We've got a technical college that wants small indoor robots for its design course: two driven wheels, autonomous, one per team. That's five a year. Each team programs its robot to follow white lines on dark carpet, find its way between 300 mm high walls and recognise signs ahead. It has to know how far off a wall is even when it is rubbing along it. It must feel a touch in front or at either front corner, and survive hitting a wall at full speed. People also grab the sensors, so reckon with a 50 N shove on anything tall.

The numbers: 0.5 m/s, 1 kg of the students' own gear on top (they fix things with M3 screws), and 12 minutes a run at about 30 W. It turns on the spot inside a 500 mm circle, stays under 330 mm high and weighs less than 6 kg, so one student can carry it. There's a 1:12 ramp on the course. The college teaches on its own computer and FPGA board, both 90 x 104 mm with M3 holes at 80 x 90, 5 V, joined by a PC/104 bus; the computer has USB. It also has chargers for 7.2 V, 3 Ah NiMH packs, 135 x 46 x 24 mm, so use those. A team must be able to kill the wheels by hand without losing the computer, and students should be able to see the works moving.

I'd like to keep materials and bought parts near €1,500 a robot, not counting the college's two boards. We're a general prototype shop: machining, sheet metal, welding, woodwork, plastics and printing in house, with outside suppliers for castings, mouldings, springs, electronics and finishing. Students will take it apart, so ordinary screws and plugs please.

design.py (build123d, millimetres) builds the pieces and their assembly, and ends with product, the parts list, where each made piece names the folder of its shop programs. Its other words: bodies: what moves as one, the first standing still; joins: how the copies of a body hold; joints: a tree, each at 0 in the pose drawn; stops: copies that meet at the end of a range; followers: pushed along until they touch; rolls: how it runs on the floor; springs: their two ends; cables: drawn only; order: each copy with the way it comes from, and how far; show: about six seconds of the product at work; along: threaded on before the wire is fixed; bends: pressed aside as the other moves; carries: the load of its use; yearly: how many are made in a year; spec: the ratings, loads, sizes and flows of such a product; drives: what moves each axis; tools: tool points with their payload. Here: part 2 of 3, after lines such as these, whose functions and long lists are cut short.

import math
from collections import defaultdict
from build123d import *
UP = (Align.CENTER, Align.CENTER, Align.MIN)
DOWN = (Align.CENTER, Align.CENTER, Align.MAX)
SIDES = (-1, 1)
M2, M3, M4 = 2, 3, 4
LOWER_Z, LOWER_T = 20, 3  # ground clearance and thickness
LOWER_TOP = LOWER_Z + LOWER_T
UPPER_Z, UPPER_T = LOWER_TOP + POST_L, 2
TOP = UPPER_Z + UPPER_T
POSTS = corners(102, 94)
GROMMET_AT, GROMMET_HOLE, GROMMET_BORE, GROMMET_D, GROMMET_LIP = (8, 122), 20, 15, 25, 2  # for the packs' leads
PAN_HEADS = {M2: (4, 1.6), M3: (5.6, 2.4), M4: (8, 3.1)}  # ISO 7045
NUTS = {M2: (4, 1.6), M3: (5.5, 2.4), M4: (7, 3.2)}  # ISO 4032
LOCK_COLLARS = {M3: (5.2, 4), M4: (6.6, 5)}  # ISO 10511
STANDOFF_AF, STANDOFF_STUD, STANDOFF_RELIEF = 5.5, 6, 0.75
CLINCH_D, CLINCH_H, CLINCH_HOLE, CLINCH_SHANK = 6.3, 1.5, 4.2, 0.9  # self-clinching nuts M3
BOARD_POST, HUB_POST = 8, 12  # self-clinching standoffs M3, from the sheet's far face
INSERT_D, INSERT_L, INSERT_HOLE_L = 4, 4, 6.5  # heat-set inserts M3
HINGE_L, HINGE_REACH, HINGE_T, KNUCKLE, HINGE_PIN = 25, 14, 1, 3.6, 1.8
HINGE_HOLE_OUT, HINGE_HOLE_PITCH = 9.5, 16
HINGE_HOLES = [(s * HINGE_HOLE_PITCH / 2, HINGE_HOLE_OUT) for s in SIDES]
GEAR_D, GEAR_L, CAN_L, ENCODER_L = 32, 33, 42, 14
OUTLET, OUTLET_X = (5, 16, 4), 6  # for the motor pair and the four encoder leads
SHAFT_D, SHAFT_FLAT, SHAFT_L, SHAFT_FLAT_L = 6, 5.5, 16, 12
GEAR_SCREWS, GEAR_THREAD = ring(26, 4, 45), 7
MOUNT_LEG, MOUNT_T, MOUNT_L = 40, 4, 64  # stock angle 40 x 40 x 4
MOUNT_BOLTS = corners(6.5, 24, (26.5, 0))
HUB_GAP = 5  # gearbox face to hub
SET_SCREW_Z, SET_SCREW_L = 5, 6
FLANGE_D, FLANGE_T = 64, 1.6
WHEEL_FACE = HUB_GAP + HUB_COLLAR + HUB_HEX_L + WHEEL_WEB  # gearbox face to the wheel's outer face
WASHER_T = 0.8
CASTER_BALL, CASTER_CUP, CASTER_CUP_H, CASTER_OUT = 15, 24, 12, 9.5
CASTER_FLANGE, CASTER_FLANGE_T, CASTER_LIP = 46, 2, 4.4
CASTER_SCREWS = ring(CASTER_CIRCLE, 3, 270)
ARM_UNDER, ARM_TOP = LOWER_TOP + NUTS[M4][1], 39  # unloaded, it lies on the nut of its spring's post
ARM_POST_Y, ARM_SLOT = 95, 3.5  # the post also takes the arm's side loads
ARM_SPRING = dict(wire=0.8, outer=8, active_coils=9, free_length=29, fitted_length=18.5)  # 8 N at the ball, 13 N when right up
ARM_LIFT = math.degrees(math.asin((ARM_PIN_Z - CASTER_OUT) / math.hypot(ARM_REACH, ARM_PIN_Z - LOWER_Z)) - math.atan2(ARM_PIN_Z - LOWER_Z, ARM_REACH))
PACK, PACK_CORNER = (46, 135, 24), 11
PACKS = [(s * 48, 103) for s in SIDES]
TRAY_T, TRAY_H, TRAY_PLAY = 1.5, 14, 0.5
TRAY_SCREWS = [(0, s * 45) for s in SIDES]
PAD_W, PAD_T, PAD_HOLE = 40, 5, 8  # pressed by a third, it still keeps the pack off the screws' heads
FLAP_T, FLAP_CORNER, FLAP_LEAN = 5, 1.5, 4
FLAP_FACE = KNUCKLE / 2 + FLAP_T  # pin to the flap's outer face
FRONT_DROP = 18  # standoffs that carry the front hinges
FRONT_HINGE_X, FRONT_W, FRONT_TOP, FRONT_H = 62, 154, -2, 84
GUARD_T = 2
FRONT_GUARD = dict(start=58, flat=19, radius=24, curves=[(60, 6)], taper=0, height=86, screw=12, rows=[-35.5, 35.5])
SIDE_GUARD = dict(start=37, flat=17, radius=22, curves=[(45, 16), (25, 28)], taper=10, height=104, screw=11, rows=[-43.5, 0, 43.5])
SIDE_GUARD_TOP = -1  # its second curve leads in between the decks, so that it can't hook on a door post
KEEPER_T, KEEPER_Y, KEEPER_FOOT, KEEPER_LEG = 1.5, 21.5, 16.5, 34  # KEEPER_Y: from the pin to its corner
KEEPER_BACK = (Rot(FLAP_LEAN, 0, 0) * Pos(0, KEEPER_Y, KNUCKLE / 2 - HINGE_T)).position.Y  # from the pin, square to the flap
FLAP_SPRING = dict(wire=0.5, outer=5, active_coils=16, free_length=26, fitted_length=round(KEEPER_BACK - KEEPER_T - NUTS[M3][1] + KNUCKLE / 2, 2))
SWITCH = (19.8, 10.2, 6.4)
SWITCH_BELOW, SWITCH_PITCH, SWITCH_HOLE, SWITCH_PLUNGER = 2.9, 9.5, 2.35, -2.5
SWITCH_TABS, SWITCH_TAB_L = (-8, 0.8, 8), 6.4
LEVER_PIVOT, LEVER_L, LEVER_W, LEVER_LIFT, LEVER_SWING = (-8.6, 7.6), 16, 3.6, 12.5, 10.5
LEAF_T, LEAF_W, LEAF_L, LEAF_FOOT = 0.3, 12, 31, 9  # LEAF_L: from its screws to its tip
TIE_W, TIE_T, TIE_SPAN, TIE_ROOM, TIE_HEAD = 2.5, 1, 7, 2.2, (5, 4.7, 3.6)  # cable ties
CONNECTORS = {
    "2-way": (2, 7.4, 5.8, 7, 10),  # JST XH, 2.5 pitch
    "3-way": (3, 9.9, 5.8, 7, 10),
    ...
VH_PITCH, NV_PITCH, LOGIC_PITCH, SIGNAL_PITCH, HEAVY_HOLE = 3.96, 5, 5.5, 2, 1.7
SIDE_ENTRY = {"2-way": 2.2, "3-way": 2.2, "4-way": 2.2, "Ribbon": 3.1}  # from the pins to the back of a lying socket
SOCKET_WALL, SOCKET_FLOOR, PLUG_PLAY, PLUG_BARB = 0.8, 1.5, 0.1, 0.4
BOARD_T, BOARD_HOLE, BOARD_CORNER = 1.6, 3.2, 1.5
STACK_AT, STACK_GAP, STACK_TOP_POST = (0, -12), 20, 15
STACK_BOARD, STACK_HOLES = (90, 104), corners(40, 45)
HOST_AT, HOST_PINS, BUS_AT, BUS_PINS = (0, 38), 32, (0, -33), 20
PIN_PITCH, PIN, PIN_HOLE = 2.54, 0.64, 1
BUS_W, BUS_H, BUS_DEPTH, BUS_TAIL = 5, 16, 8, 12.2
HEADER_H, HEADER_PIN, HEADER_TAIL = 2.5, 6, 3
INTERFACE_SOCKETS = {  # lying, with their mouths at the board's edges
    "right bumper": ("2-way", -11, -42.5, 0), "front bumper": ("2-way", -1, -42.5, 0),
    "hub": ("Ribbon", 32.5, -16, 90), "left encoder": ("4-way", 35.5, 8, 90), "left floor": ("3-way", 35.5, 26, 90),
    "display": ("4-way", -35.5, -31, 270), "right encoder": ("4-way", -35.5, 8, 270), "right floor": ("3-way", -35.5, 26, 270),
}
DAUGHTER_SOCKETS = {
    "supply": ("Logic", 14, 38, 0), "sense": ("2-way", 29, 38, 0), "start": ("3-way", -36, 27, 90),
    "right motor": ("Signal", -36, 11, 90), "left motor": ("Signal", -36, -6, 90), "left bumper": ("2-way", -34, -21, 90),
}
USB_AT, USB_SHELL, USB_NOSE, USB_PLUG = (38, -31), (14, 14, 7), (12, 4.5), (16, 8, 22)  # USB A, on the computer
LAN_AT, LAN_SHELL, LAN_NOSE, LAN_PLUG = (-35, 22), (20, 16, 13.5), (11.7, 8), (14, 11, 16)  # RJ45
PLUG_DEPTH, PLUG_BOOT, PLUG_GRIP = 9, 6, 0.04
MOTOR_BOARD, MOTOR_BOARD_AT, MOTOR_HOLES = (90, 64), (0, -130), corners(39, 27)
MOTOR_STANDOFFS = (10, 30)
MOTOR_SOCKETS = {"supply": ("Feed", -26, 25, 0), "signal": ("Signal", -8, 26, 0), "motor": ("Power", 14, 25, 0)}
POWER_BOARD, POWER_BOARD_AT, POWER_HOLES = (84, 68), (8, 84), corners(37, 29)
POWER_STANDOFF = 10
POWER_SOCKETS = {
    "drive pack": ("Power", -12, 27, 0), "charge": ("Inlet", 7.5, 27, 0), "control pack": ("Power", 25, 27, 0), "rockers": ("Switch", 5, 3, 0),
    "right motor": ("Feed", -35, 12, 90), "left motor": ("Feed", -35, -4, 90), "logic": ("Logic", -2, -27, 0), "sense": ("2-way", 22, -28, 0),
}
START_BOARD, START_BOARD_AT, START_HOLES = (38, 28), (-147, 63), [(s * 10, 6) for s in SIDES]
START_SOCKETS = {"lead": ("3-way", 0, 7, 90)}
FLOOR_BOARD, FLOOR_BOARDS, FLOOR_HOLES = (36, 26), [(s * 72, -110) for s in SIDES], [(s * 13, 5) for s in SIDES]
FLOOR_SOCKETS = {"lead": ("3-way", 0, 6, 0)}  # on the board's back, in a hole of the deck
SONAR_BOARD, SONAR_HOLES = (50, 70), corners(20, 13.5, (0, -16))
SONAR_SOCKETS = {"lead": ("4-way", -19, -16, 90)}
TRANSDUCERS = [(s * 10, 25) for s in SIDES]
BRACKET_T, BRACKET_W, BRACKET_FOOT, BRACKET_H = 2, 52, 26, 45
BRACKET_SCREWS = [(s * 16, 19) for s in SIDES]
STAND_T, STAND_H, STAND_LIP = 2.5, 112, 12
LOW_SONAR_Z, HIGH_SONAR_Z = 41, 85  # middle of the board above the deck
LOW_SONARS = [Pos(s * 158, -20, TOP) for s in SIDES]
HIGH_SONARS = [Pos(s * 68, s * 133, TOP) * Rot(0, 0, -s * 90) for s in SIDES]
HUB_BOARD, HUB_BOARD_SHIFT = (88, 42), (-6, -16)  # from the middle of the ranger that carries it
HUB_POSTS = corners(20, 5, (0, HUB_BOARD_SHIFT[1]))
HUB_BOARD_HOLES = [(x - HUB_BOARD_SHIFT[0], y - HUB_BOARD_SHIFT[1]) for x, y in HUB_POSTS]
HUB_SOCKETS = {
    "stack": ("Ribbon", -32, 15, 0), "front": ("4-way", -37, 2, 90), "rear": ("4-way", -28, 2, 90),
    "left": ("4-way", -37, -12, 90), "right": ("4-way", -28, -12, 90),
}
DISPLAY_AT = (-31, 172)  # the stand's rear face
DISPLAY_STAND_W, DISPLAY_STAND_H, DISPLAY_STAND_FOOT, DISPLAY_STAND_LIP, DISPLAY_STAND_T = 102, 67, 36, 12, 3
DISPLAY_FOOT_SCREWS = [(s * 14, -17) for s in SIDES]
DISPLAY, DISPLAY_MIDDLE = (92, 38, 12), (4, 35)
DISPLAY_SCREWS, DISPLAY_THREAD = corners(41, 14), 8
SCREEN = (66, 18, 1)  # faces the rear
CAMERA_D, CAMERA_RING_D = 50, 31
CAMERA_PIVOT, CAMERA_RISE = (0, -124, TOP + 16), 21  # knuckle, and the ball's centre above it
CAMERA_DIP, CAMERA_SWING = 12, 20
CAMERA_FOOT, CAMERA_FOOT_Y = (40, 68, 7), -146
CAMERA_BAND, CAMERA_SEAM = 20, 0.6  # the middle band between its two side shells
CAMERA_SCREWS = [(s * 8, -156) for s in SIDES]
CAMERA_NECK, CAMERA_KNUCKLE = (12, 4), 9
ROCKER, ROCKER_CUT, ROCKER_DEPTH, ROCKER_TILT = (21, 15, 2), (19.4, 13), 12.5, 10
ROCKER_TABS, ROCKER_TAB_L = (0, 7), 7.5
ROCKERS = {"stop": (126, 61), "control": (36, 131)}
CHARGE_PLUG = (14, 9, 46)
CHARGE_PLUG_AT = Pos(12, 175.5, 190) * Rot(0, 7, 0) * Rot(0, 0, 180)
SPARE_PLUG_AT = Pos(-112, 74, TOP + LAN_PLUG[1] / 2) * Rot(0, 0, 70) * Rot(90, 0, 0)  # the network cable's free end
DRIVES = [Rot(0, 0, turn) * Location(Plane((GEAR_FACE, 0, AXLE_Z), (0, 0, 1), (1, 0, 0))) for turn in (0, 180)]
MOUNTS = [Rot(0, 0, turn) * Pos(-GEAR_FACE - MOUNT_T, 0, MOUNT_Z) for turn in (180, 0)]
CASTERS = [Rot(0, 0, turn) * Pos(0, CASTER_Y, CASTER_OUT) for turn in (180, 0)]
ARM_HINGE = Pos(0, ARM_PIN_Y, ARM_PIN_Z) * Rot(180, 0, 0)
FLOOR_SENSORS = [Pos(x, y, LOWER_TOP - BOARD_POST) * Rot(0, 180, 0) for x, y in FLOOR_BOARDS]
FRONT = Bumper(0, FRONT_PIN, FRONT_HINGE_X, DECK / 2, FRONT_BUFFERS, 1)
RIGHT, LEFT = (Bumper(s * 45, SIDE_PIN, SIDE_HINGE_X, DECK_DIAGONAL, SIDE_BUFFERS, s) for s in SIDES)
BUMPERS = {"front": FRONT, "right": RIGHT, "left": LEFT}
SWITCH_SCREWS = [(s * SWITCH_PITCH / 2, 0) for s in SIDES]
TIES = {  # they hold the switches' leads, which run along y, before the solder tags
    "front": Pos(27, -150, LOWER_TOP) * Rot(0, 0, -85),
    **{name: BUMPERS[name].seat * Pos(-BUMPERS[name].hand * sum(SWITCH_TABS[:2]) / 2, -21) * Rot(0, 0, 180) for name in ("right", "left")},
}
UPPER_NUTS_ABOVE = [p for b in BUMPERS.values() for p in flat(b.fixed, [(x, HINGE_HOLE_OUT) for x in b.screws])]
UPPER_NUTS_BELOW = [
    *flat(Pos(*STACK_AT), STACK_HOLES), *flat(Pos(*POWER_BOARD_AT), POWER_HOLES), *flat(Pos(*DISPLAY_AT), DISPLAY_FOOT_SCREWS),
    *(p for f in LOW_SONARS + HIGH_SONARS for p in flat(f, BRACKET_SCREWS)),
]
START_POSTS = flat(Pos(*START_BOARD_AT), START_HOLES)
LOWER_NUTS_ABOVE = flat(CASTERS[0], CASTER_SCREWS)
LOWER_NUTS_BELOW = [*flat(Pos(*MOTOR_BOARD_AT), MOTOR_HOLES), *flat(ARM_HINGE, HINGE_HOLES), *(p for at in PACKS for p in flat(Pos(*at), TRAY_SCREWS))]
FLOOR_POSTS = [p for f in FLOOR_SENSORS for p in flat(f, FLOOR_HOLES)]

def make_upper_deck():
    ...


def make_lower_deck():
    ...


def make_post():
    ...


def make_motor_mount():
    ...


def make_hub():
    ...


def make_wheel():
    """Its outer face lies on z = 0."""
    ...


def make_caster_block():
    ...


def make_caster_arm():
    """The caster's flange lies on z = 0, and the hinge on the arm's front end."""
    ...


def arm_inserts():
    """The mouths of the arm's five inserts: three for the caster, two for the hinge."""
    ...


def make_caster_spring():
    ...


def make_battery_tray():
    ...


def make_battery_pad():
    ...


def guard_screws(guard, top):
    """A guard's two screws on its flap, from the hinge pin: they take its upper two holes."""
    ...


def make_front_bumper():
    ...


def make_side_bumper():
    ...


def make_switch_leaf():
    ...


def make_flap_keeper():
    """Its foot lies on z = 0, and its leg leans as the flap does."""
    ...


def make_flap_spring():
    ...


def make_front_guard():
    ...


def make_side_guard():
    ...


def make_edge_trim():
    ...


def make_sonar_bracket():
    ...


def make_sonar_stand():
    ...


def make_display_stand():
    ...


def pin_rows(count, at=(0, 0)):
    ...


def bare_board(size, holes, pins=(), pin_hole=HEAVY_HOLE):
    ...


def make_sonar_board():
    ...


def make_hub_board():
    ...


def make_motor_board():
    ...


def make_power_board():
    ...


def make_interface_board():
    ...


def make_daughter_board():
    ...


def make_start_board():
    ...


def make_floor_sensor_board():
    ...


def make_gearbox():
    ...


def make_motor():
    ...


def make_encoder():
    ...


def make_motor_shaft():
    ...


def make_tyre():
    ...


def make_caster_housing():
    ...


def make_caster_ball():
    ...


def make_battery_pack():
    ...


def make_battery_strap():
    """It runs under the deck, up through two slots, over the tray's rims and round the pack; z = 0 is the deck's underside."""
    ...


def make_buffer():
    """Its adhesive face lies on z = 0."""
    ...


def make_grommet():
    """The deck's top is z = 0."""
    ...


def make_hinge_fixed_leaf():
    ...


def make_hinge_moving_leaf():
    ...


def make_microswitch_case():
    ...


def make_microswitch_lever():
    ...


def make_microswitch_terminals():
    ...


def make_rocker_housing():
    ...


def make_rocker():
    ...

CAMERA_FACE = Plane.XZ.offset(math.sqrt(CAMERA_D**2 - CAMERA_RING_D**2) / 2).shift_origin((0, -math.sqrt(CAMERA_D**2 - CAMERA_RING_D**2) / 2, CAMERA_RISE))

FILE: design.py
def make_camera_head():
    """Its knuckle is at the origin, and it looks toward -y."""
    with BuildPart() as head:
        with Locations((0, 0, CAMERA_RISE)):
            Sphere(CAMERA_D / 2)
        with BuildSketch(*[Plane.YZ.offset(s * CAMERA_BAND / 2) for s in SIDES]):  # seams of the side shells
            with Locations((0, CAMERA_RISE)):
                Circle(CAMERA_D / 2)
                Circle(math.sqrt(CAMERA_D**2 - CAMERA_BAND**2) / 2 - CAMERA_SEAM, mode=Mode.SUBTRACT)
        extrude(amount=CAMERA_SEAM / 2, both=True, mode=Mode.SUBTRACT)
        split(bisect_by=CAMERA_FACE, keep=Keep.BOTTOM)
        with BuildSketch(CAMERA_FACE):  # lens barrel
            Circle(CAMERA_RING_D / 2 - 2)
        extrude(amount=4)
        with Locations(CAMERA_FACE.offset(4)):
            Cone(3, 10, 3, align=DOWN, mode=Mode.SUBTRACT)
        with BuildSketch(Plane.YZ):  # seat for the knuckle, and the slot that ends the tilt
            Circle(CAMERA_KNUCKLE / 2 + 0.02)
            with Locations(*[Rot(0, 0, a) for a in (-CAMERA_SWING, 0, CAMERA_SWING)]):
                Rectangle(CAMERA_NECK[1], CAMERA_KNUCKLE, align=(Align.CENTER, Align.MAX))
        extrude(amount=CAMERA_NECK[0] / 2 + 0.02, both=True, mode=Mode.SUBTRACT)
        with Locations((0, 0, CAMERA_RISE + CAMERA_D / 2 - 2)):  # snapshot button
            Cylinder(4, 2.6, align=UP)
    return head.part


def make_camera_ring():
    with BuildPart() as focus:
        with BuildSketch(CAMERA_FACE):
            Circle(CAMERA_RING_D / 2)
            Circle(CAMERA_RING_D / 2 - 2, mode=Mode.SUBTRACT)
        extrude(amount=3)
    return focus.part


def make_display_case():
    """Its screen side lies on z = 0."""
    with BuildPart() as case:
        with BuildSketch():
            RectangleRounded(*DISPLAY[:2], 2)
        extrude(amount=DISPLAY[2])
        fillet(case.edges().group_by(Axis.Z)[-1], 1)
        Box(*SCREEN, align=UP, mode=Mode.SUBTRACT)
        with Locations(*DISPLAY_SCREWS):
            Hole(M3 / 2, DISPLAY_THREAD)
    return case.part


def make_display_screen():
    with BuildPart() as screen:
        Box(*SCREEN, align=UP)
    return screen.part


def bus_socket(count):
    with BuildPart() as socket:
        Box(count * PIN_PITCH, BUS_W, BUS_H, align=UP)
        with Locations((0, 0, BUS_H)), GridLocations(0, PIN_PITCH, 1, 2):
            Box(count * PIN_PITCH - 1, PIN + 0.1, BUS_DEPTH, align=DOWN, mode=Mode.SUBTRACT)
    return socket.part


def bus_header(count):
    """It hangs under a board whose underside is z = 0."""
    with BuildPart() as header:
        Box(count * PIN_PITCH, BUS_W, HEADER_H, align=DOWN)
        with Locations((0, 0, HEADER_TAIL)), Locations(*pin_rows(count)):
            Box(PIN, PIN, HEADER_TAIL + HEADER_H + HEADER_PIN, align=DOWN)
    return header.part


def make_computer():
    with BuildPart() as board:
        add(bare_board(STACK_BOARD, STACK_HOLES))
        with Locations((0, 8, BOARD_T)):
            Box(34, 34, 3, align=UP)
            with GridLocations(4.6, 0, 8, 1):  # the processor's heat sink
                Box(1.4, 34, 12, align=UP)
        with Locations((0, -24, BOARD_T)), GridLocations(15, 0, 4, 1):  # memory
            Box(11, 14, 1.2, align=UP)
        with Locations((*HOST_AT, BOARD_T)):
            add(bus_socket(HOST_PINS))
    return board.part


def make_computer_sockets():
    with BuildPart() as shells:
        for (x, y), size, mouth in ((USB_AT, USB_SHELL, USB_NOSE), (LAN_AT, LAN_SHELL, LAN_NOSE)):
            with Locations((x, y, BOARD_T + size[2] / 2)):
                Box(*size)
            with Locations((math.copysign(STACK_BOARD[0] / 2, x), y, BOARD_T + size[2] / 2)):
                Box(2 * PLUG_DEPTH, *mouth, mode=Mode.SUBTRACT)
        with Locations((5, -46, BOARD_T)):  # video socket
            Box(30, 12, 12, align=UP)
    return shells.part


def make_fpga_board():
    with BuildPart() as board:
        add(bare_board(STACK_BOARD, STACK_HOLES))
        with Locations((0, 4, BOARD_T)):
            Box(28, 28, 3.4, align=UP)
            with GridLocations(56, 22, 2, 3):
                Box(8, 13, 2.4, align=UP)
        with Locations(HOST_AT):
            add(bus_header(HOST_PINS))
        with Locations((*BUS_AT, BOARD_T)):
            add(bus_socket(BUS_PINS))
    return board.part


def make_stack_connector():
    """A stack-through socket: its tails pass through the board and are the plug for the socket below."""
    with BuildPart() as socket:
        add(bus_socket(BUS_PINS))
        with Locations(*pin_rows(BUS_PINS)):
            Box(PIN, PIN, BUS_TAIL, align=DOWN)
    return socket.part


def make_socket(kind):
    _, length, width, high, _ = CONNECTORS[kind]
    with BuildPart() as socket:
        Box(length, width, high, align=UP)
        with Locations((0, 0, SOCKET_FLOOR)):
            Box(length - 2 * SOCKET_WALL, width - 2 * SOCKET_WALL, high, align=UP, mode=Mode.SUBTRACT)
        with Locations((0, -width / 2, SOCKET_FLOOR)):  # keyway
            Box(2, 2 * SOCKET_WALL, high, align=UP, mode=Mode.SUBTRACT)
        with Locations((0, width / 2, SOCKET_FLOOR + 1)):  # window for the latch
            Box(2.4, 2 * SOCKET_WALL, 2.05, align=UP, mode=Mode.SUBTRACT)
    return socket.part


def make_plug(kind):
    _, length, width, high, mated = CONNECTORS[kind]
    inner = width / 2 - SOCKET_WALL - PLUG_PLAY
    with BuildPart() as plug:
        with Locations((0, 0, SOCKET_FLOOR)):
            Box(length - 2 * (SOCKET_WALL + PLUG_PLAY), 2 * inner, mated - SOCKET_FLOOR, align=UP)
        chamfer(plug.edges().group_by(Axis.Z)[0], 0.3)
        with Locations((0, 0, mated)):  # grip
            Box(length, width - 1, 1.5, align=DOWN)
        with Locations((0, -inner, SOCKET_FLOOR + 1)):  # key
            Box(1.8, 2 * SOCKET_WALL, high - SOCKET_FLOOR - 1, align=UP)
        with BuildSketch(Plane.YZ):  # latch
            Polygon((inner, SOCKET_FLOOR + 1.2), (inner + PLUG_PLAY + PLUG_BARB, SOCKET_FLOOR + 3), (inner, SOCKET_FLOOR + 3), align=None)
        extrude(amount=1, both=True)
    return plug.part


def make_data_plug(nose, body):
    """A moulded plug whose nose points to -z."""
    with BuildPart() as plug:
        Box(*body, align=UP)
        fillet(plug.edges().filter_by(Axis.Z), 2)
        Box(nose[0], nose[1] + PLUG_GRIP, PLUG_DEPTH, align=DOWN)
        with Locations((0, 0, body[2])):
            Cone(3.6, 2.8, PLUG_BOOT, align=UP)
    return plug.part


def make_charge_plug():
    wide, thick, length = CHARGE_PLUG
    with BuildPart() as plug:
        Box(*CHARGE_PLUG, align=UP)
        fillet(plug.edges().filter_by(Axis.Z), 2)
        with Locations((0, 0, length)), GridLocations(wide / 2 - 0.5, 0, 2, 1):
            Hole(2.4, 14)
        with Locations((0, thick / 2, length - 12)):  # latch
            Box(4, 3, 16)
    return plug.part


# ---------------------------------------------------------------- fasteners


def make_pan_screw(d, length):
    across, high = PAN_HEADS[d]
    with BuildPart() as screw:
        Cylinder(across / 2, high, align=UP)
        fillet(screw.edges().group_by(Axis.Z)[-1], high / 2)
        Cylinder(d / 2, length, align=DOWN)
        chamfer(screw.edges().group_by(Axis.Z)[0], 0.12 * d)
        with Locations((0, 0, high)), PolarLocations(0, 2, 0, 180):
            Box(d, d / 5, high / 2, align=DOWN, mode=Mode.SUBTRACT)
    return screw.part


def make_button_screw(length):
    """ISO 7380, M4."""
    with BuildPart() as screw:
        with BuildSketch(Plane.XZ):
            with BuildLine():
                Polyline((1.6, 2.2), (0, 2.2), (0, -length), (M4 / 2 - 0.4, -length), (M4 / 2, 0.4 - length), (M4 / 2, 0), (3.8, 0), (3.8, 0.4))
                RadiusArc((3.8, 0.4), (1.6, 2.2), -4)
            make_face()
        revolve(axis=Axis.Z)
        with BuildSketch(Plane.XY.offset(2.2)):
            RegularPolygon(1.25, 6, major_radius=False)
        extrude(amount=-1.5, mode=Mode.SUBTRACT)
    return screw.part


def make_set_screw():
    with BuildPart() as screw:
        Cylinder(M4 / 2, SET_SCREW_L, align=DOWN)
        chamfer(screw.edges().group_by(Axis.Z)[0], 0.45)
        with BuildSketch():
            RegularPolygon(1, 6, major_radius=False)
        extrude(amount=-2, mode=Mode.SUBTRACT)
    return screw.part


def hexagon(across, high):
    with BuildPart() as bar:
        Cylinder(0.59 * across, high, align=UP)
        chamfer(bar.edges().filter_by(GeomType.CIRCLE), 0.08 * across)
        with BuildSketch():
            RegularPolygon(across / 2, 6, major_radius=False)
        extrude(amount=high, mode=Mode.INTERSECT)
    return bar.part


def make_nut(d):
    with BuildPart() as nut:
        add(hexagon(*NUTS[d]))
        Hole(d / 2)
    return nut.part


def make_lock_nut(d):
    across, high = LOCK_COLLARS[d]
    with BuildPart() as nut:
        add(hexagon(*NUTS[d]))
        Cylinder(across / 2, high, align=UP)
        chamfer(nut.edges().group_by(Axis.Z)[-1], 0.4)
        Hole(d / 2)
    return nut.part


def make_clinch_nut():
    with BuildPart() as nut:
        Cylinder(CLINCH_D / 2, CLINCH_H, align=UP)
        Cylinder(CLINCH_HOLE / 2, CLINCH_SHANK, align=DOWN)
        Hole(M3 / 2)
    return nut.part


def make_insert():
    with BuildPart() as insert:
        Cylinder(INSERT_D / 2, INSERT_L, align=DOWN)
        Hole(M3 / 2)
    return insert.part


def make_standoff(length):
    with BuildPart() as standoff:
        add(hexagon(STANDOFF_AF, length), rotation=(0, 0, 30))
        Cylinder(M3 / 2 - 0.325, STANDOFF_RELIEF, align=DOWN)
        with Locations((0, 0, -STANDOFF_RELIEF)):
            Cylinder(M3 / 2, STANDOFF_STUD - STANDOFF_RELIEF, align=DOWN)
        chamfer(standoff.edges().group_by(Axis.Z)[0], 0.3)
        with Locations((0, 0, length)):
            Hole(M3 / 2, STANDOFF_STUD)
    return standoff.part


def make_sleeve(outside, bore, length):
    with BuildPart() as sleeve:
        Cylinder(outside / 2, length, align=UP)
        Hole(bore / 2)
    return sleeve.part


# ---------------------------------------------------------------- places, in the order of assembly
# Screws in metal, posts and standoffs take thread locker; the bumpers, whose plastic it would craze, have lock nuts.

PLACES, BODIES = defaultdict(list), defaultdict(list, chassis=[])
JOINS, JOINTS, STOPS, FOLLOWERS, SPRINGS, BENDS = [], [], [], [], [], []
PLUGS = {}  # (board, lead): where the lead leaves its plug
OPEN_SOCKETS = []  # their leads are plugged in when the decks have been joined
OVER = Rot(180, 0, 0)


def way_of(frame, local=(0, 0, 1)):
    return [round(v, 5) for v in (frame * Pos(*local)).position - frame.position]


def point_of(frame, local=(0, 0, 0)):
    return [round(v, 3) for v in (frame * Pos(*local)).position]


def copy_of(piece, frame, body="chassis"):
    PLACES[piece].append(frame)
    BODIES[body].append(f"{piece}-{len(PLACES[piece])}")
    return BODIES[body][-1]


def step(steps, copies, way, travel=30):
    steps.append({"put": copies, "from": way, "travel": travel} if steps else {"put": copies})
    return copies


def put(steps, piece, frames, body="chassis", way=None, travel=30):
    """Copies of one piece, which come in along their own z unless a way is given."""
    return step(steps, [copy_of(piece, f, body) for f in frames], way or way_of(frames[0]), travel)


def put_unit(steps, pieces, frame, way=None, travel=30):
    """The parts of one bought unit, each as a name or as a name and its body."""
    parts = [(p, "chassis") if isinstance(p, str) else p for p in pieces]
    return step(steps, [copy_of(piece, frame, body) for piece, body in parts], way or way_of(frame), travel)


def put_group(steps, name, inner, way, travel):
    steps += [{"group": name, "steps": inner}, {"put": ["@" + name], "from": way, "travel": travel}]


def seats(frame, points, z=0):
    return [frame * Pos(x, y, z) for x, y in points]


def bolt(steps, screw, heads, grip, body="chassis", nut="Nut"):
    """Screws through a grip, and their nuts."""
    screws = put(steps, screw, heads, body)
    put(steps, f"{nut} {screw.split()[-1][:2]}", [h * Pos(0, 0, -grip) * OVER for h in heads], body, travel=12)
    return screws


def hinge(name, frame, at, axis, **more):
    JOINTS.append({"name": name, "type": "hinge", "on": "chassis", "moves": name, "at": point_of(frame, at), "axis": way_of(frame, axis), **more})


def spring(steps, piece, sizes, frame, body, far_body):
    (copy,) = put(steps, piece, [frame], body)
    SPRINGS.append({"copy": copy, "from": [body, point_of(frame)], "to": [far_body, point_of(frame, (0, 0, sizes["fitted_length"]))]})


def clinch(steps, piece, frames, sheet):
    """Self-clinching nuts, which are pressed in from the side that they stand on, or standoffs, which go through from the far side."""
    way = way_of(frames[0], (0, 0, 1 if piece == "Clinch nut" else -1))
    JOINS.extend([copy, sheet, "press"] for copy in put(steps, piece, frames, way=way))


def plug_in(steps, kind, at, socket):
    JOINS.append([*put(steps, f"{kind} plug", [at], travel=12), socket, "snap"])


def filled_board(steps, piece, name, frame, sockets, back=False):
    """A board with all its sockets soldered on, built aside."""
    inner = []
    (board,) = put(inner, piece, [frame])
    for lead, (kind, x, y, turn) in sockets.items():
        at = frame * Pos(x, y, 0 if back else BOARD_T) * Rot(180 * back, 0, turn)
        if name == "interface":
            at *= Pos(0, -SIDE_ENTRY[kind], CONNECTORS[kind][2] / 2) * Rot(90, 0, 0)
        (socket,) = put(inner, kind + " lying" * (name == "interface") + " socket", [at], way=way_of(frame, (0, 0, -1 if back else 1)))
        JOINS.append([socket, board, "solder"])
        if name in ("power", "interface", "daughter"):
            OPEN_SOCKETS.append((kind, at, socket))
        else:
            plug_in(inner, kind, at, socket)
        PLUGS[name, lead] = at * Pos(0, 0, CONNECTORS[kind][4])
    if piece == "Sonar board":
        for at in seats(frame, TRANSDUCERS, BOARD_T):
            JOINS.append([put_unit(inner, ["Transducer", "Transducer mesh"], at)[0], board, "solder"])
    if name == "interface":
        JOINS.append([*put(inner, "Stack connector", seats(frame, [BUS_AT], BOARD_T)), board, "solder"])
    if name == "daughter":
        JOINS.append([*put(inner, "Stack header", seats(frame, [BUS_AT]), way=[0, 0, -1]), board, "solder"])
    put_group(steps, name + " board", inner, way_of(frame), 30)


def fit_drive(steps, name, drive, mount):
    """The gearbox's screws and the set screw go in with thread locker."""
    inner, wheel = [], []
    put(inner, "Motor mount", [mount])
    put_unit(inner, ["Gearbox", "Motor", "Encoder", ("Motor shaft", name)], drive, way_of(drive, (0, 0, -1)))
    put(inner, "Screw M3x10", seats(drive, GEAR_SCREWS, MOUNT_T))
    hub = drive * Pos(0, 0, HUB_GAP)
    put(inner, "Hub", [hub], name)
    put(inner, "Set screw", [hub * Pos(SHAFT_FLAT - SHAFT_D / 2 + SET_SCREW_L, 0, SET_SCREW_Z) * Rot(0, 90, 0)], name)
    face = drive * Pos(0, 0, WHEEL_FACE)
    JOINS.append([*put(wheel, "Wheel", [face * OVER], name), *put(wheel, "Tyre", [face * OVER * Pos(0, 0, FLANGE_T)], name), "glue"])
    put_group(inner, name + " with tyre", wheel, way_of(drive), 50)
    put(inner, "Washer M4", [face], name)
    put(inner, "Lock nut M4", [face * Pos(0, 0, WASHER_T)], name)
    put_group(steps, name + " drive", inner, way_of(drive), 160)
    bolt(steps, "Button screw M4x14", [f * OVER for f in seats(mount, MOUNT_BOLTS)], MOUNT_T + LOWER_T, nut="Lock nut")
    hinge(name, Pos(drive.position), (0, 0, 0), (1, 0, 0))


def fit_casters(steps):
    (front, rear), body = CASTERS, "caster arm"
    heads = lambda frame: [f * OVER for f in seats(frame, CASTER_SCREWS, -CASTER_FLANGE_T)]
    inner = []
    put_unit(inner, ["Caster housing", ("Caster ball", "front caster")], front)
    put(inner, "Caster block", [front])
    put_group(steps, "caster with block", inner, [0, 0, -1], 30)
    put(steps, "Screw M3x20", heads(front))

    post = Pos(0, ARM_POST_Y)
    put(steps, "Screw M4x45", [post * Pos(0, 0, LOWER_Z) * OVER], travel=50)
    (rest,) = put(steps, "Nut M4", [post * Pos(0, 0, LOWER_TOP)], travel=50)
    inner, inserts = [], [rear * at for at in arm_inserts()]
    (arm,) = put(inner, "Caster arm", [rear], body)
    JOINS.extend([*put(inner, "Insert", [at], body), arm, "press"] for at in inserts)
    step(inner, [copy_of("Hinge fixed leaf", ARM_HINGE), copy_of("Hinge moving leaf", ARM_HINGE * Rot(-90, 0, 0), body)], [0, -1, 0])
    put(inner, "Screw M3x6", [at * Pos(0, 0, HINGE_T) for at in inserts[len(CASTER_SCREWS):]], body)
    put_group(steps, "arm with hinge", inner, [0, 0, 1], 60)
    put(steps, "Screw M3x6", [f * OVER for f in seats(ARM_HINGE, HINGE_HOLES, KNUCKLE / 2 - HINGE_T)])
    housing, _ = put_unit(steps, [("Caster housing", body), ("Caster ball", "rear caster")], rear, [0, 0, -1])
    put(steps, "Screw M3x6", heads(rear), body)
    spring(steps, "Caster spring", ARM_SPRING, post * Pos(0, 0, ARM_TOP), body, "chassis")
    cap = post * Pos(0, 0, ARM_TOP + ARM_SPRING["fitted_length"])
    put(steps, "Washer M4", [cap])
    put(steps, "Lock nut M4", [cap * Pos(0, 0, WASHER_T)])
    hinge(body, ARM_HINGE, (0, 0, 0), (1, 0, 0), range=[0, round(ARM_LIFT, 2)])
    STOPS.extend([{"joint": body, "at": 0, "between": [arm, rest]}, {"joint": body, "at": round(ARM_LIFT, 2), "between": [housing, "Lower deck-1"]}])
    for name, frame, on in (("front caster", front, "chassis"), ("rear caster", rear, body)):
        hinge(name, Pos(frame.position), (0, 0, CASTER_BALL / 2 - CASTER_OUT), (1, 0, 0), on=on)  # the ball rolls every way


def fit_lower_deck(steps):
    deck = Pos(0, 0, LOWER_TOP)
    (plate,) = put(steps, "Lower deck", [Pos(0, 0, LOWER_Z)])
    clinch(steps, "Clinch nut", seats(deck, LOWER_NUTS_ABOVE), plate)
    clinch(steps, "Clinch nut", [f * OVER for f in seats(deck, LOWER_NUTS_BELOW, -LOWER_T)], plate)
    clinch(steps, f"Clinch standoff {BOARD_POST}", [f * OVER for f in seats(deck, FLOOR_POSTS)], plate)
    for name, drive, mount in zip(("left wheel", "right wheel"), DRIVES, MOUNTS):
        fit_drive(steps, name, drive, mount)
    fit_casters(steps)
    for name, frame in zip(("right floor", "left floor"), FLOOR_SENSORS):
        filled_board(steps, "Floor sensor board", name, frame, FLOOR_SOCKETS, back=True)
        put(steps, "Screw M3x6", seats(frame, FLOOR_HOLES, BOARD_T))
    for name, bumper in BUMPERS.items():
        put_unit(steps, ["Microswitch case", "Microswitch terminals", ("Microswitch lever", name + " lever")], bumper.switch, [0, 0, 1])
        bolt(steps, "Screw M2x12", seats(bumper.seat, SWITCH_SCREWS, SWITCH[2]), SWITCH[2] + LOWER_T)
        tie = copy_of("Cable tie", TIES[name])
        steps.append({"put": [tie], "in_place": "tied"})
        JOINS.append([tie, "Lower deck-1", "tie"])
        hinge(name + " lever", bumper.switch, (*LEVER_PIVOT, SWITCH[2] / 2), (0, 0, -1), range=[0, LEVER_SWING])
    for tray in seats(deck, PACKS):
        (floor,) = put(steps, "Battery tray", [tray])
        put(steps, "Screw M3x8", seats(tray, TRAY_SCREWS, TRAY_T))
        JOINS.append([*put(steps, "Battery pad", [tray * Pos(0, 0, TRAY_T)]), floor, "glue"])
        (pack,) = put(steps, "Battery pack", [tray * Pos(0, 0, TRAY_T + PAD_T)])
        strap = copy_of("Battery strap", tray * Pos(0, 0, -LOWER_T))
        steps.append({"put": [strap], "in_place": "wound"})
        JOINS.extend([[strap, pack, "tie"], [strap, "Lower deck-1", "tie"]])  # closed by hook and loop
    level = deck * Pos(*MOTOR_BOARD_AT)
    put(steps, f"Standoff {MOTOR_STANDOFFS[0]}", seats(level, MOTOR_HOLES))
    level *= Pos(0, 0, MOTOR_STANDOFFS[0])
    filled_board(steps, "Motor board", "left motor", level, MOTOR_SOCKETS)
    put(steps, f"Standoff {MOTOR_STANDOFFS[1]}", seats(level, MOTOR_HOLES, BOARD_T))
    level *= Pos(0, 0, BOARD_T + MOTOR_STANDOFFS[1])
    filled_board(steps, "Motor board", "right motor", level, MOTOR_SOCKETS)
    put(steps, "Screw M3x6", seats(level, MOTOR_HOLES, BOARD_T))
    put(steps, "Post", seats(deck, POSTS))
    put(steps, "Button screw M4x10", [f * OVER for f in seats(deck, POSTS, -LOWER_T)])


def fit_bumper(steps, name, bumper):
    body, side, outward = name + " bumper", bumper is not FRONT, way_of(bumper.hung, (0, -1, 0))
    face = bumper.hung * Pos(0, -FLAP_FACE, 0) * Rot(90, 0, 0)  # the flap's outer face, z outward
    handed = lambda frame, t: frame * (Pos(0, 0, -t) if bumper.hand > 0 else Rot(0, 180, 0))
    under_leaf, on_nut = KNUCKLE / 2 - HINGE_T, -FLAP_T - NUTS[M3][1]

    if not side:
        put(steps, f"Standoff {FRONT_DROP}", [f * OVER for f in seats(bumper.fixed, [(x, HINGE_HOLE_OUT) for x in bumper.screws], KNUCKLE / 2 + FRONT_DROP)])
    for x in bumper.hinges:
        leaves = [copy_of("Hinge fixed leaf", bumper.fixed * Pos(x, 0)), copy_of("Hinge moving leaf", bumper.hung * Pos(x, 0) * Rot(-90, 0, 0), body)]
        step(steps, leaves, [0, 0, -1])
    (keeper,) = put(steps, "Flap keeper", [bumper.fixed * Pos(bumper.hinges[0], KEEPER_Y, under_leaf) * OVER])
    for x, length, below in zip(bumper.screws, (8, 12, 12, 6) if side else (6, 6, 6, 6), (KEEPER_T, KEEPER_T, 0, 0)):
        put(steps, f"Screw M3x{length}", [bumper.fixed * Pos(x, HINGE_HOLE_OUT, under_leaf - below) * OVER])

    inner = []
    (plate,) = put(inner, "Side bumper" if side else "Front bumper", [handed(face, FLAP_T)], body)
    buffers = put(inner, "Buffer", [f * OVER for f in seats(face, bumper.buffers, -FLAP_T)], body)
    JOINS.extend([pad, plate, "glue"] for pad in buffers)
    bolt(inner, "Screw M3x16", seats(face, bumper.leaf_screws), FLAP_T, body)
    (leaf,) = put(inner, "Switch leaf", [handed(face * Pos(*bumper.leaf_screws[0], on_nut), LEAF_T)], body, way_of(face * OVER))
    put(inner, "Lock nut M3", [f * OVER for f in seats(face, bumper.leaf_screws, on_nut - LEAF_T)], body)
    put(inner, "Screw M3x35", [face * Pos(*bumper.guide)], body, travel=40)
    put(inner, "Nut M3", [face * Pos(*bumper.guide, -FLAP_T) * OVER], body, travel=40)
    spring(inner, "Flap spring", FLAP_SPRING, face * Pos(*bumper.guide, on_nut) * OVER, body, "chassis")
    put_group(steps, name + " flap", inner, outward, 40)
    heads = seats(face, [(x, -HINGE_HOLE_OUT) for x in (bumper.screws if side else bumper.screws[1:3])])
    put(steps, "Screw M3x12", heads, body)
    for k, head in enumerate(heads):  # these nuts come in past the keeper: from below, or beside the guide screw from the flap's middle
        nut = copy_of("Lock nut M3", head * Pos(0, 0, -FLAP_T - HINGE_T) * OVER, body)
        aside = (30 * bumper.hand, 0, 0) if k == int(side) else (0, -45, 0)
        steps.append({"put": [nut], "path": [way_of(face, (0, 0, -10)), way_of(face, aside)]})
    (stop,) = put(steps, "Lock nut M3", [face * Pos(*bumper.guide, -FLAP_FACE - KEEPER_BACK) * OVER], body, travel=12)

    guard, top, lift = (SIDE_GUARD, SIDE_GUARD_TOP, LOCK_COLLARS[M3][1]) if side else (FRONT_GUARD, FRONT_TOP, 0)
    for s in [bumper.hand] if side else SIDES:
        at = face * Pos(s * guard["start"], top - guard["height"] / 2, lift + GUARD_T) * (OVER if s > 0 else Rot(0, 180, 0))
        heads = seats(face, [(s * x, y) for x, y in guard_screws(guard, top)], lift + GUARD_T)
        if side:  # it stands off the flap on its screws' first nuts
            edged = []
            sheet = put(edged, "Side guard", [at], body)
            JOINS.append([*put(edged, "Edge trim", [at * Pos(0, 0, GUARD_T / 2) * Rot(90, 0, 0)], body, way_of(at, (-1, 0, 0))), *sheet, "glue"])
            bolt(edged, "Screw M3x16", heads, GUARD_T, body, "Lock nut")
            put_group(steps, name + " guard", edged, outward, 60)
            put(steps, "Lock nut M3", [h * Pos(0, 0, -GUARD_T - lift - FLAP_T) * OVER for h in heads], body, travel=12)
        else:
            put(steps, "Front guard", [at], body, outward, 40)
            bolt(steps, "Screw M3x16", heads[:1], GUARD_T + FLAP_T + HINGE_T, body, "Lock nut")
            bolt(steps, "Screw M3x12", heads[1:], GUARD_T + FLAP_T, body, "Lock nut")

    lever = BODIES[name + " lever"][0]
    hinge(body, bumper.fixed, (0, 0, 0), (1, 0, 0), range=[0, bumper.travel])
    STOPS.extend([{"joint": body, "at": 0, "between": [stop, keeper]}, {"joint": body, "at": bumper.travel, "between": [buffers[0], "Lower deck-1"]}])
    FOLLOWERS.append({"joint": name + " lever", "between": [lever, leaf], "toward": -1})
    BENDS.append([leaf, lever])


def fit_stack(steps):
    level = Pos(*STACK_AT, TOP)
    for k in range(4):
        put(steps, f"Standoff {STACK_GAP}", seats(level, STACK_HOLES, BOARD_T * bool(k)))
        level *= Pos(0, 0, STACK_GAP + BOARD_T * bool(k))
        if k == 0:
            board, shells = put_unit(steps, ["Computer", "Computer sockets"], level)
            JOINS.append([shells, board, "solder"])
            for piece, (x, y), shell, grip in (("USB plug", USB_AT, USB_SHELL, USB_PLUG), ("Network plug", LAN_AT, LAN_SHELL, LAN_PLUG)):
                at = level * Location(Plane((math.copysign(STACK_BOARD[0] / 2, x), y, BOARD_T + shell[2] / 2), (0, 1, 0), (x, 0, 0)))
                JOINS.append([*put(steps, piece, [at]), shells, "press"])  # held by the socket's springs or the plug's latch
                PLUGS["computer", piece] = at * Pos(0, 0, grip[2] + PLUG_BOOT)
        elif k == 1:
            put(steps, "FPGA board", [level])
        else:
            piece, name, sockets = (("Interface board", "interface", INTERFACE_SOCKETS), ("Daughter board", "daughter", DAUGHTER_SOCKETS))[k - 2]
            filled_board(steps, piece, name, level, sockets)
    put(steps, "Screw M3x6", seats(level, STACK_HOLES[:2], BOARD_T))
    put(steps, f"Standoff {STACK_TOP_POST}", seats(level, STACK_HOLES[2:], BOARD_T))


def fit_sonar(steps, name, frame, support, t, z):
    inner = []
    board = frame * Pos(0, t - BOARD_POST, z) * Rot(90, 0, 0)
    (sheet,) = put(inner, support, [frame])
    clinch(inner, f"Clinch standoff {BOARD_POST}", seats(board, SONAR_HOLES, -BOARD_POST), sheet)
    if name == "left":  # it carries the hub board on its back
        clinch(inner, f"Clinch standoff {HUB_POST}", [f * OVER for f in seats(board, HUB_POSTS, t - BOARD_POST)], sheet)
        hub = board * Pos(*HUB_BOARD_SHIFT, t - BOARD_POST - HUB_POST - BOARD_T)
        filled_board(inner, "Hub board", "hub", hub, HUB_SOCKETS)
        inner[-1]["from"] = [0, 1, 0]
        put(inner, "Screw M3x6", [f * OVER for f in seats(hub, HUB_BOARD_HOLES)])
    filled_board(inner, "Sonar board", name + " sonar", board, SONAR_SOCKETS)
    put(inner, "Screw M3x6", seats(board, SONAR_HOLES, BOARD_T))
    put_group(steps, name + " ranger", inner, [0, 0, 1], 130)
    put(steps, "Screw M3x8", seats(frame, BRACKET_SCREWS, t))


DISPLAY_FRAME = Pos(*DISPLAY_AT, TOP) * Pos(DISPLAY_MIDDLE[0], -DISPLAY_STAND_T, DISPLAY_MIDDLE[1]) * Rot(90, 0, 0)
CAMERA_FRAME = Pos(*CAMERA_PIVOT) * Rot(CAMERA_DIP, 0, 0)

def fit_upper_deck(steps):
    deck = Pos(0, 0, TOP)
    (plate,) = put(steps, "Upper deck", [Pos(0, 0, UPPER_Z)])
    clinch(steps, "Clinch nut", seats(deck, UPPER_NUTS_ABOVE), plate)
    clinch(steps, "Clinch nut", [f * OVER for f in seats(deck, UPPER_NUTS_BELOW, -UPPER_T)], plate)
    clinch(steps, f"Clinch standoff {BOARD_POST}", seats(deck, START_POSTS, -UPPER_T), plate)
    JOINS.append([*put(steps, "Grommet", [deck * Pos(*GROMMET_AT)]), plate, "snap"])
    for name, bumper in BUMPERS.items():
        fit_bumper(steps, name, bumper)
    fit_stack(steps)
    level = deck * Pos(*POWER_BOARD_AT)
    put(steps, f"Standoff {POWER_STANDOFF}", seats(level, POWER_HOLES))
    filled_board(steps, "Power board", "power", level * Pos(0, 0, POWER_STANDOFF), POWER_SOCKETS)
    put(steps, "Screw M3x6", seats(level, POWER_HOLES, POWER_STANDOFF + BOARD_T))
    for name, at in ROCKERS.items():
        frame, body = deck * Pos(*at), name + " switch"
        parts = put_unit(steps, ["Rocker housing", ("Rocker", body)], frame)
        JOINS.append([parts[0], "Upper deck-1", "snap"])
        hinge(body, frame, (0, 0, ROCKER[2] / 2), (0, 1, 0), range=[0, 2 * ROCKER_TILT], holds_by=parts)
    level = deck * Pos(*START_BOARD_AT, BOARD_POST - UPPER_T)
    filled_board(steps, "Start board", "start", level, START_SOCKETS)
    put(steps, "Screw M3x6", seats(level, START_HOLES, BOARD_T))
    put(steps, "Display stand", [deck * Pos(*DISPLAY_AT)])
    put(steps, "Screw M3x8", seats(deck * Pos(*DISPLAY_AT), DISPLAY_FOOT_SCREWS, DISPLAY_STAND_T))
    put_unit(steps, ["Display case", "Display screen"], DISPLAY_FRAME, [0, -1, 0], 25)
    put(steps, "Screw M3x10", [f * OVER for f in seats(DISPLAY_FRAME, DISPLAY_SCREWS, -DISPLAY_STAND_T)])
    parts = [copy_of("Camera foot", deck), copy_of("Camera head", CAMERA_FRAME, "camera"), copy_of("Camera ring", CAMERA_FRAME, "camera")]
    step(steps, parts, [0, 0, 1])
    bolt(steps, "Screw M3x12", [f * OVER for f in seats(deck, CAMERA_SCREWS, -UPPER_T)], UPPER_T + CAMERA_FOOT[2])
    hinge("camera", CAMERA_FRAME, (0, 0, 0), (1, 0, 0), range=[-CAMERA_SWING - CAMERA_DIP, CAMERA_SWING - CAMERA_DIP], holds_by=parts[:2])
    for name, frame in zip(("right", "left"), LOW_SONARS):
        fit_sonar(steps, name, frame, "Sonar bracket", BRACKET_T, LOW_SONAR_Z)
    for name, frame in zip(("front", "rear"), HIGH_SONARS):
        fit_sonar(steps, name, frame, "Sonar stand", STAND_T, HIGH_SONAR_Z)


ORDER, UPPER_STEPS = [], []
fit_lower_deck(ORDER)
fit_upper_deck(UPPER_STEPS)
put_group(ORDER, "upper deck", UPPER_STEPS, [0, 0, 1], 130)
put(ORDER, "Button screw M4x10", seats(Pos(0, 0, TOP), POSTS))
for waiting in OPEN_SOCKETS:
    plug_in(ORDER, *waiting)
put(ORDER, "Charge plug", [CHARGE_PLUG_AT])
put(ORDER, "Network plug", [SPARE_PLUG_AT], way=[0, 0, 1])

# ---------------------------------------------------------------- leads


def end(frame, pitch=2.5, body="chassis"):
    """Where a lead ends: its cores lie side by side along the frame's x, and leave along its z."""
    return body, frame.position, Vector(way_of(frame)), Vector(way_of(frame, (1, 0, 0))), pitch


def plug(board, name, pitch=2.5, along=0):
    return end(PLUGS[board, name] * Pos(along, 0), pitch)


def lead(colours, d, first, points, last):
    """One cable for each core. The cores run side by side through the points and keep their order: the first lies on pin 1 at each plug."""
    path = [first[1], *map(Vector, points), last[1]]
    ways = [first[2], *(((b - a).normalized() + (c - b).normalized()).normalized() for a, b, c in zip(path, path[1:], path[2:])), -last[2]]
    sides = [first[3]]
    for before, way in zip(ways, ways[1:]):
        sides.append(sides[-1] - (before + way) * (sides[-1].dot(way) / (1 + before.dot(way))))
    twist = sides[-1].get_signed_angle(last[3], ways[-1]) if last[3].dot(sides[-1]) < 0 else 0  # between ends that face opposite ways
    sides = [side.rotate(Axis((0, 0, 0), way), twist * k / (len(path) - 1)) for k, (side, way) in enumerate(zip(sides, ways))]
    sides[-1] = last[3]
    pitches, bodies = [first[4], *[d] * len(points), last[4]], [first[0], *["chassis"] * len(points), last[0]]
    return [
        {"d": d, "finish": colour + " plastic", "through": [
            [body, [round(v, 2) for v in at + side * pitch * (k - (len(colours) - 1) / 2)], [round(v, 3) for v in way]]
            for body, at, way, side, pitch in zip(bodies, path, ways, sides, pitches)]}
        for k, colour in enumerate(colours)
    ]


def mirrored(points):
    return [(-x, y, z) for x, y, z in points]


def switch_end(bumper):
    common, normally_open = SWITCH_TABS[:2]
    return end(bumper.switch * Pos((common + normally_open) / 2, -SWITCH_BELOW - SWITCH_TAB_L, SWITCH[2] / 2) * Rot(90, 0, 0), normally_open - common)


def through_tie(name):
    return [point_of(TIES[name], (0, y, TIE_ROOM / 2 + rise)) for y, rise in ((6, 0.6), (0, 0))]


def rocker_end(name):
    return end(Pos(*ROCKERS[name], TOP) * Pos(ROCKER_TABS[1] / 2, 0, -ROCKER_DEPTH - ROCKER_TAB_L) * OVER, ROCKER_TABS[1])


def motor_end(drive, y):
    return end(drive * Pos(OUTLET_X, y, -GEAR_L - CAN_L - ENCODER_L - OUTLET[2]) * OVER * Rot(0, 0, 90), 2)


def pack_end(at):
    return end(Pos(*at, LOWER_TOP + TRAY_T + PAD_T + PACK[2] / 2) * Pos(0, -PACK[1] / 2) * Rot(90, 0, 0), 4)


def lying_ribbon_end(board, name):
    """A lying box header has its pin 1 at the other end than the other sockets."""
    return end(PLUGS[board, name] * Rot(0, 0, 180), RIBBON_CORE)


def ribbon_end(board, name, turn):
    return end(PLUGS[board, name] * Rot(turn, 0, 0) * Pos(0, -math.copysign(2, turn), CONNECTORS["Ribbon"][2] / 2 - 0.5), RIBBON_CORE)


RED, ORANGE, YELLOW, GREEN, BLUE, VIOLET = "#c0281e", "#ee7d1c", "#e8bb38", "#3f8a58", "#1f3f94", "#6d4f9e"
GREY, WHITE, BLACK, DARK_RED, SKY = "#8d9296", "#f0f0ea", "#141414", "#7c1a1c", "#79aecb"
RIBBON_CORES = (RED, ORANGE, YELLOW, GREEN, WHITE, GREY, GREEN, YELLOW, ORANGE, RED)
SIGNAL, POWER, RIBBON_CORE, USB_D, LAN_D = 1.1, 1.8, 1.27, 3, 5  # 26 AWG, 18 AWG, 28 AWG ribbon
SONAR_CORES = (RED, ORANGE, ORANGE, YELLOW)
ENCODER_WAY = [(60, -4, 180), (72, -3, 160), (74, -2, 130), (68, 2, 104), (40, 4, 84), (19, 4, 62)]
FLOOR_WAY = [(62, 16, 182), (78, 24, 168), (86, 34, 135), (86, 24, 105), (78, -40, 72), (72, -92, 50)]
COIL = [(-66 + 26 * math.cos(a), 88 + 29 * math.sin(a), TOP + 26 - 1.4 * k) for k in range(16) for a in [math.radians(150 - 60 * k)]]

# Rails: the drive pack gives 7.2 V, 6 A at most (two motors of 1.5 A, 3 A each at their peak) through a 6 A resettable fuse and the
# stop rocker to both motor boards. The control pack gives 7.2 V, 2.3 A at most (2.7 A when nearly flat) through a 4 A fuse and the
# control rocker to the power board's step-down regulator: 5 V, 3 A (1.8 A in use) to the daughter board, which has a clamp diode,
# and by the stack connectors to all logic. The charging lead reaches either pack by the power board's selector, with the rockers off.
# Each motor: the bridge on its motor board, which also brakes it, and a resettable fuse that holds 1.6 A and opens at a stall;
# two pulse inputs and ground from the daughter board. The FPGA also cuts a motor whose encoder stands still for half a second.
# Each encoder, floor sensor, the display and two bumper switches: the interface board. The third switch and the start button:
# the daughter board, which also takes both packs' voltages to the FPGA, so that it stops before a pack is flat.
# Each ranger: the hub board, and its ribbon to the interface board. The camera: the computer's USB socket.
# The computer reads and sets the FPGA's registers over the PC/104 bus; only power and that bus reach the computer's connector.
# Every lead between two boards is wired straight, pin 1 to pin 1. Packs, motors and the charging lead have their red core on pin 1.
CABLES = [
    *lead((RED, BLACK), POWER, pack_end(PACKS[0]), [(-47, 24, 54), (-38, 38, 70), (-18, 90, 78), (2, 122, 98), (4, 125, 114), (2, 131, 140), (-1, 122, 155)], plug("power", "drive pack", VH_PITCH)),
    *lead((RED, BLACK), POWER, pack_end(PACKS[1]), [(47, 24, 54), (40, 38, 70), (24, 90, 78), (12, 122, 98), (11, 125, 114), (17, 128, 138), (28, 123, 156)], plug("power", "control pack", VH_PITCH)),
    *lead((RED, DARK_RED), 2.4, end(CHARGE_PLUG_AT * OVER, 4), [(12, 176, 172), (22, 176, 154), (32, 164, 142), (28, 146, 152), (18, 124, 164)], plug("power", "charge", NV_PITCH)),
    *lead((RED, RED), POWER, rocker_end("stop"), [(122, 54, 83), (106, 42, 90), (92, 40, 118), (66, 62, 150), (36, 74, 166), (15, 83, 160)], plug("power", "rockers", VH_PITCH, -VH_PITCH)),
    *lead((RED, RED), POWER, rocker_end("control"), [(44, 120, 82), (62, 72, 84), (70, 42, 104), (66, 46, 130), (50, 72, 154), (26, 85, 157)], plug("power", "rockers", VH_PITCH, VH_PITCH)),
    *lead((RED, BLACK), POWER, plug("power", "right motor", 2 * VH_PITCH), [(-38, 97, 155), (-82, 96, 151), (-103, 63, 150), (-104, 26, 150), (-96, 2, 140), (-98, -22, 122), (-96, -40, 102), (-55, -78, 98), (-30, -97, 95)], plug("right motor", "supply", 2 * VH_PITCH)),
    *lead((RED, DARK_RED), POWER, plug("power", "left motor", 2 * VH_PITCH), [(-38, 80, 155), (-64, 74, 157), (-96, 50, 156), (-120, 22, 156), (-126, 2, 146), (-120, -24, 126), (-110, -40, 104), (-66, -70, 68), (-30, -92, 64)], plug("left motor", "supply", 2 * VH_PITCH)),
    *lead((RED, BLACK), POWER, plug("power", "logic", LOGIC_PITCH), [(8, 54, 178), (10, 52, 220), (12, 39, 236)], plug("daughter", "supply", LOGIC_PITCH)),
    *lead((GREEN, WHITE), SIGNAL, plug("power", "sense"), [(30, 54, 190), (30, 52, 220), (29, 38, 232)], plug("daughter", "sense")),
    *lead((RED, BLACK), POWER, motor_end(DRIVES[0], 5), [(20, -16, 48), (14, -50, 58), (14, -94, 63)], plug("left motor", "motor", VH_PITCH)),
    *lead((RED, BLACK), POWER, motor_end(DRIVES[1], -5), [(-19, -16, 52), (-4, -55, 80), (13, -94, 94)], plug("right motor", "motor", VH_PITCH)),
    *lead((WHITE, GREY, VIOLET), SIGNAL, plug("daughter", "right motor", SIGNAL_PITCH), [(-46, -2, 220), (-64, -8, 204), (-86, -10, 155), (-88, -14, 114), (-68, -45, 94), (-14, -92, 88)], plug("right motor", "signal", SIGNAL_PITCH)),
    *lead((WHITE, GREY, VIOLET), SIGNAL, plug("daughter", "left motor", SIGNAL_PITCH), [(-46, -19, 220), (-60, -22, 192), (-80, -24, 145), (-80, -28, 112), (-58, -55, 76), (-12, -91, 55)], plug("left motor", "signal", SIGNAL_PITCH)),
    *lead((WHITE, WHITE, GREY, GREEN), SIGNAL, plug("interface", "left encoder"), ENCODER_WAY, motor_end(DRIVES[0], -4)),
    *lead((WHITE, WHITE, GREY, GREEN), SIGNAL, plug("interface", "right encoder"), mirrored(ENCODER_WAY), motor_end(DRIVES[1], 4)),
    *lead((ORANGE, WHITE, GREY), SIGNAL, plug("interface", "left floor"), FLOOR_WAY, plug("left floor", "lead")),
    *lead((ORANGE, WHITE, GREY), SIGNAL, plug("interface", "right floor"), mirrored(FLOOR_WAY), plug("right floor", "lead")),
    *lead((ORANGE, YELLOW), SIGNAL, plug("interface", "front bumper"), [(8, -77, 181), (44, -72, 168), (72, -56, 152), (86, -38, 122), (80, -58, 84), (66, -120, 44), (52, -144, 28), *through_tie("front"), (6, -150, 26)], switch_end(FRONT)),
    *lead((RED, ORANGE), SIGNAL, plug("interface", "right bumper"), [(-20, -77, 180), (-46, -70, 160), (-68, -44, 132), (-72, -42, 104), (-80, -84, 62), (-96, -103, 32), *through_tie("right")], switch_end(RIGHT)),
    *lead((VIOLET, BLUE), SIGNAL, plug("daughter", "left bumper"), [(-24, -35, 219), (8, -40, 222), (26, -47, 219), (42, -64, 211), (53, -68, 192), (62, -60, 164), (94, -36, 126), (96, -48, 92), (86, -90, 54), (96, -105, 32), *through_tie("left")], switch_end(LEFT)),
    *lead((DARK_RED, RED, BLACK), SIGNAL, plug("start", "lead"), [(-144, 73, 146), (-130, 74, 160), (-108, 65, 175), (-85, 45, 195), (-59, 24, 217), (-43, 16, 221)], plug("daughter", "start")),
    *lead((SKY, SKY, WHITE, SKY), SIGNAL, plug("interface", "display"), [(-58, -47, 188), (-66, -40, 205), (-67, 3, 212), (-69, 42, 205), (-54, 75, 195), (-25, 97, 185), (3, 112, 175), (28, 132, 160), (35, 155, 151)], end(DISPLAY_FRAME * Pos(DISPLAY[0] / 2, 0, DISPLAY[2] / 2) * Rot(0, 90, 0), SIGNAL)),
    *lead(SONAR_CORES, SIGNAL, plug("right sonar", "lead"), [(-169, -50, 139), (-143, -70, 138), (-115, -95, 142), (-94, -119, 154), (-84, -141, 167), (-97, -164, 166), (-107, -183, 160), (-99, -196, 152), (-83, -192, 150), (-68, -172, 149), (-59, -148, 147), (-55, -115, 152), (-40, -93, 165), (-7, -89, 172), (32, -85, 165), (64, -79, 150), (92, -64, 138), (119, -40, 129)], plug("hub", "right")),
    *lead((RED, ORANGE, YELLOW, GREEN), SIGNAL, plug("front sonar", "lead"), [(-36, -150, 183), (-30, -139, 181), (-37, -124, 180), (-28, -110, 182), (2, -104, 184), (41, -82, 172), (74, -67, 152), (106, -46, 144)], plug("hub", "front")),
    *lead((ORANGE, YELLOW, GREY, GREEN), SIGNAL, plug("rear sonar", "lead"), [(40, 145, 180), (39, 128, 172), (50, 102, 160), (67, 92, 159), (86, 95, 165), (101, 87, 163), (115, 72, 160), (135, 56, 162), (132, 24, 168), (112, 8, 162), (98, -12, 150), (104, -33, 144), (119, -33, 142)], plug("hub", "rear")),
    *lead(SONAR_CORES, SIGNAL, plug("left sonar", "lead"), [(142, -52, 134), (133, -67, 125), (112, -71, 124), (98, -58, 126), (108, -38, 128)], plug("hub", "left")),
    *lead(RIBBON_CORES, RIBBON_CORE, lying_ribbon_end("interface", "hub"), [(62, -33, 182), (80, -42, 175), (100, -36, 176), (116, -24, 174)], ribbon_end("hub", "stack", -90)),
    *lead((BLACK,), USB_D, end(CAMERA_FRAME * Pos(0, CAMERA_D / 2, CAMERA_RISE) * Rot(-90, 0, 0), body="camera"), [(14, -86, 156), (44, -80, 142), (78, -66, 128), (111, -50, 120), (150, -50, 118), (173, -69, 117), (153, -89, 117), (122, -85, 117), (102, -70, 124), (92, -50, 137)], plug("computer", "USB plug")),
    *lead((BLUE,), LAN_D, plug("computer", "Network plug"), [(-98, 28, 141), (-100, 66, 141), *COIL], end(SPARE_PLUG_AT * Pos(0, 0, LAN_PLUG[2] + PLUG_BOOT))),
]


def copies(piece, shape):
    return [frame * shape for frame in PLACES[piece]]


if __name__ == "__main__":
    assembly = Compound(children=[
        *copies("Lower deck", make_lower_deck()),  # Lower deck
        *copies("Upper deck", make_upper_deck()),  # Upper deck
        *copies("Post", make_post()),  # Post
        *copies("Motor mount", make_motor_mount()),  # Motor mount
        *copies("Hub", make_hub()),  # Hub
        *copies("Wheel", make_wheel()),  # Wheel
        *copies("Caster block", make_caster_block()),  # Caster block
        *copies("Caster arm", make_caster_arm()),  # Caster arm
        *copies("Caster spring", make_caster_spring()),  # Caster spring
        *copies("Battery tray", make_battery_tray()),  # Battery tray
        *copies("Battery pad", make_battery_pad()),  # Battery pad
        *copies("Front bumper", make_front_bumper()),  # Front bumper
        *copies("Front guard", make_front_guard()),  # Front guard
        *copies("Side bumper", make_side_bumper()),  # Side bumper
        *copies("Side guard", make_side_guard()),  # Side guard
        *copies("Edge trim", make_edge_trim()),  # Edge trim
        *copies("Switch leaf", make_switch_leaf()),  # Switch leaf
        *copies("Flap keeper", make_flap_keeper()),  # Flap keeper
        *copies("Flap spring", make_flap_spring()),  # Flap spring
        *copies("Sonar bracket", make_sonar_bracket()),  # Sonar bracket
        *copies("Sonar stand", make_sonar_stand()),  # Sonar stand
        *copies("Display stand", make_display_stand()),  # Display stand
        *copies("Sonar board", make_sonar_board()),  # Sonar board
        *copies("Hub board", make_hub_board()),  # Hub board
        *copies("Motor board", make_motor_board()),  # Motor board
        *copies("Power board", make_power_board()),  # Power board
        *copies("Interface board", make_interface_board()),  # Interface board
        *copies("Daughter board", make_daughter_board()),  # Daughter board
        *copies("Start board", make_start_board()),  # Start board
        *copies("Floor sensor board", make_floor_sensor_board()),  # Floor sensor board
        *copies("Gearbox", make_gearbox()),  # Gearbox
        *copies("Motor", make_motor()),  # Motor
        *copies("Encoder", make_encoder()),  # Encoder
        *copies("Motor shaft", make_motor_shaft()),  # Motor shaft
        *copies("Tyre", make_tyre()),  # Tyre
        *copies("Caster housing", make_caster_housing()),  # Caster housing
        *copies("Caster ball", make_caster_ball()),  # Caster ball
        *copies("Battery pack", make_battery_pack()),  # Battery pack
        *copies("Battery strap", make_battery_strap()),  # Battery strap
        *copies("Buffer", make_buffer()),  # Buffer
        *copies("Grommet", make_grommet()),  # Grommet
        *copies("Hinge fixed leaf", make_hinge_fixed_leaf()),  # Hinge fixed leaf
        *copies("Hinge moving leaf", make_hinge_moving_leaf()),  # Hinge moving leaf
        *copies("Microswitch case", make_microswitch_case()),  # Microswitch case
        *copies("Microswitch lever", make_microswitch_lever()),  # Microswitch lever
        *copies("Microswitch terminals", make_microswitch_terminals()),  # Microswitch terminals
        *copies("Rocker housing", make_rocker_housing()),  # Rocker housing
        *copies("Rocker", make_rocker()),  # Rocker
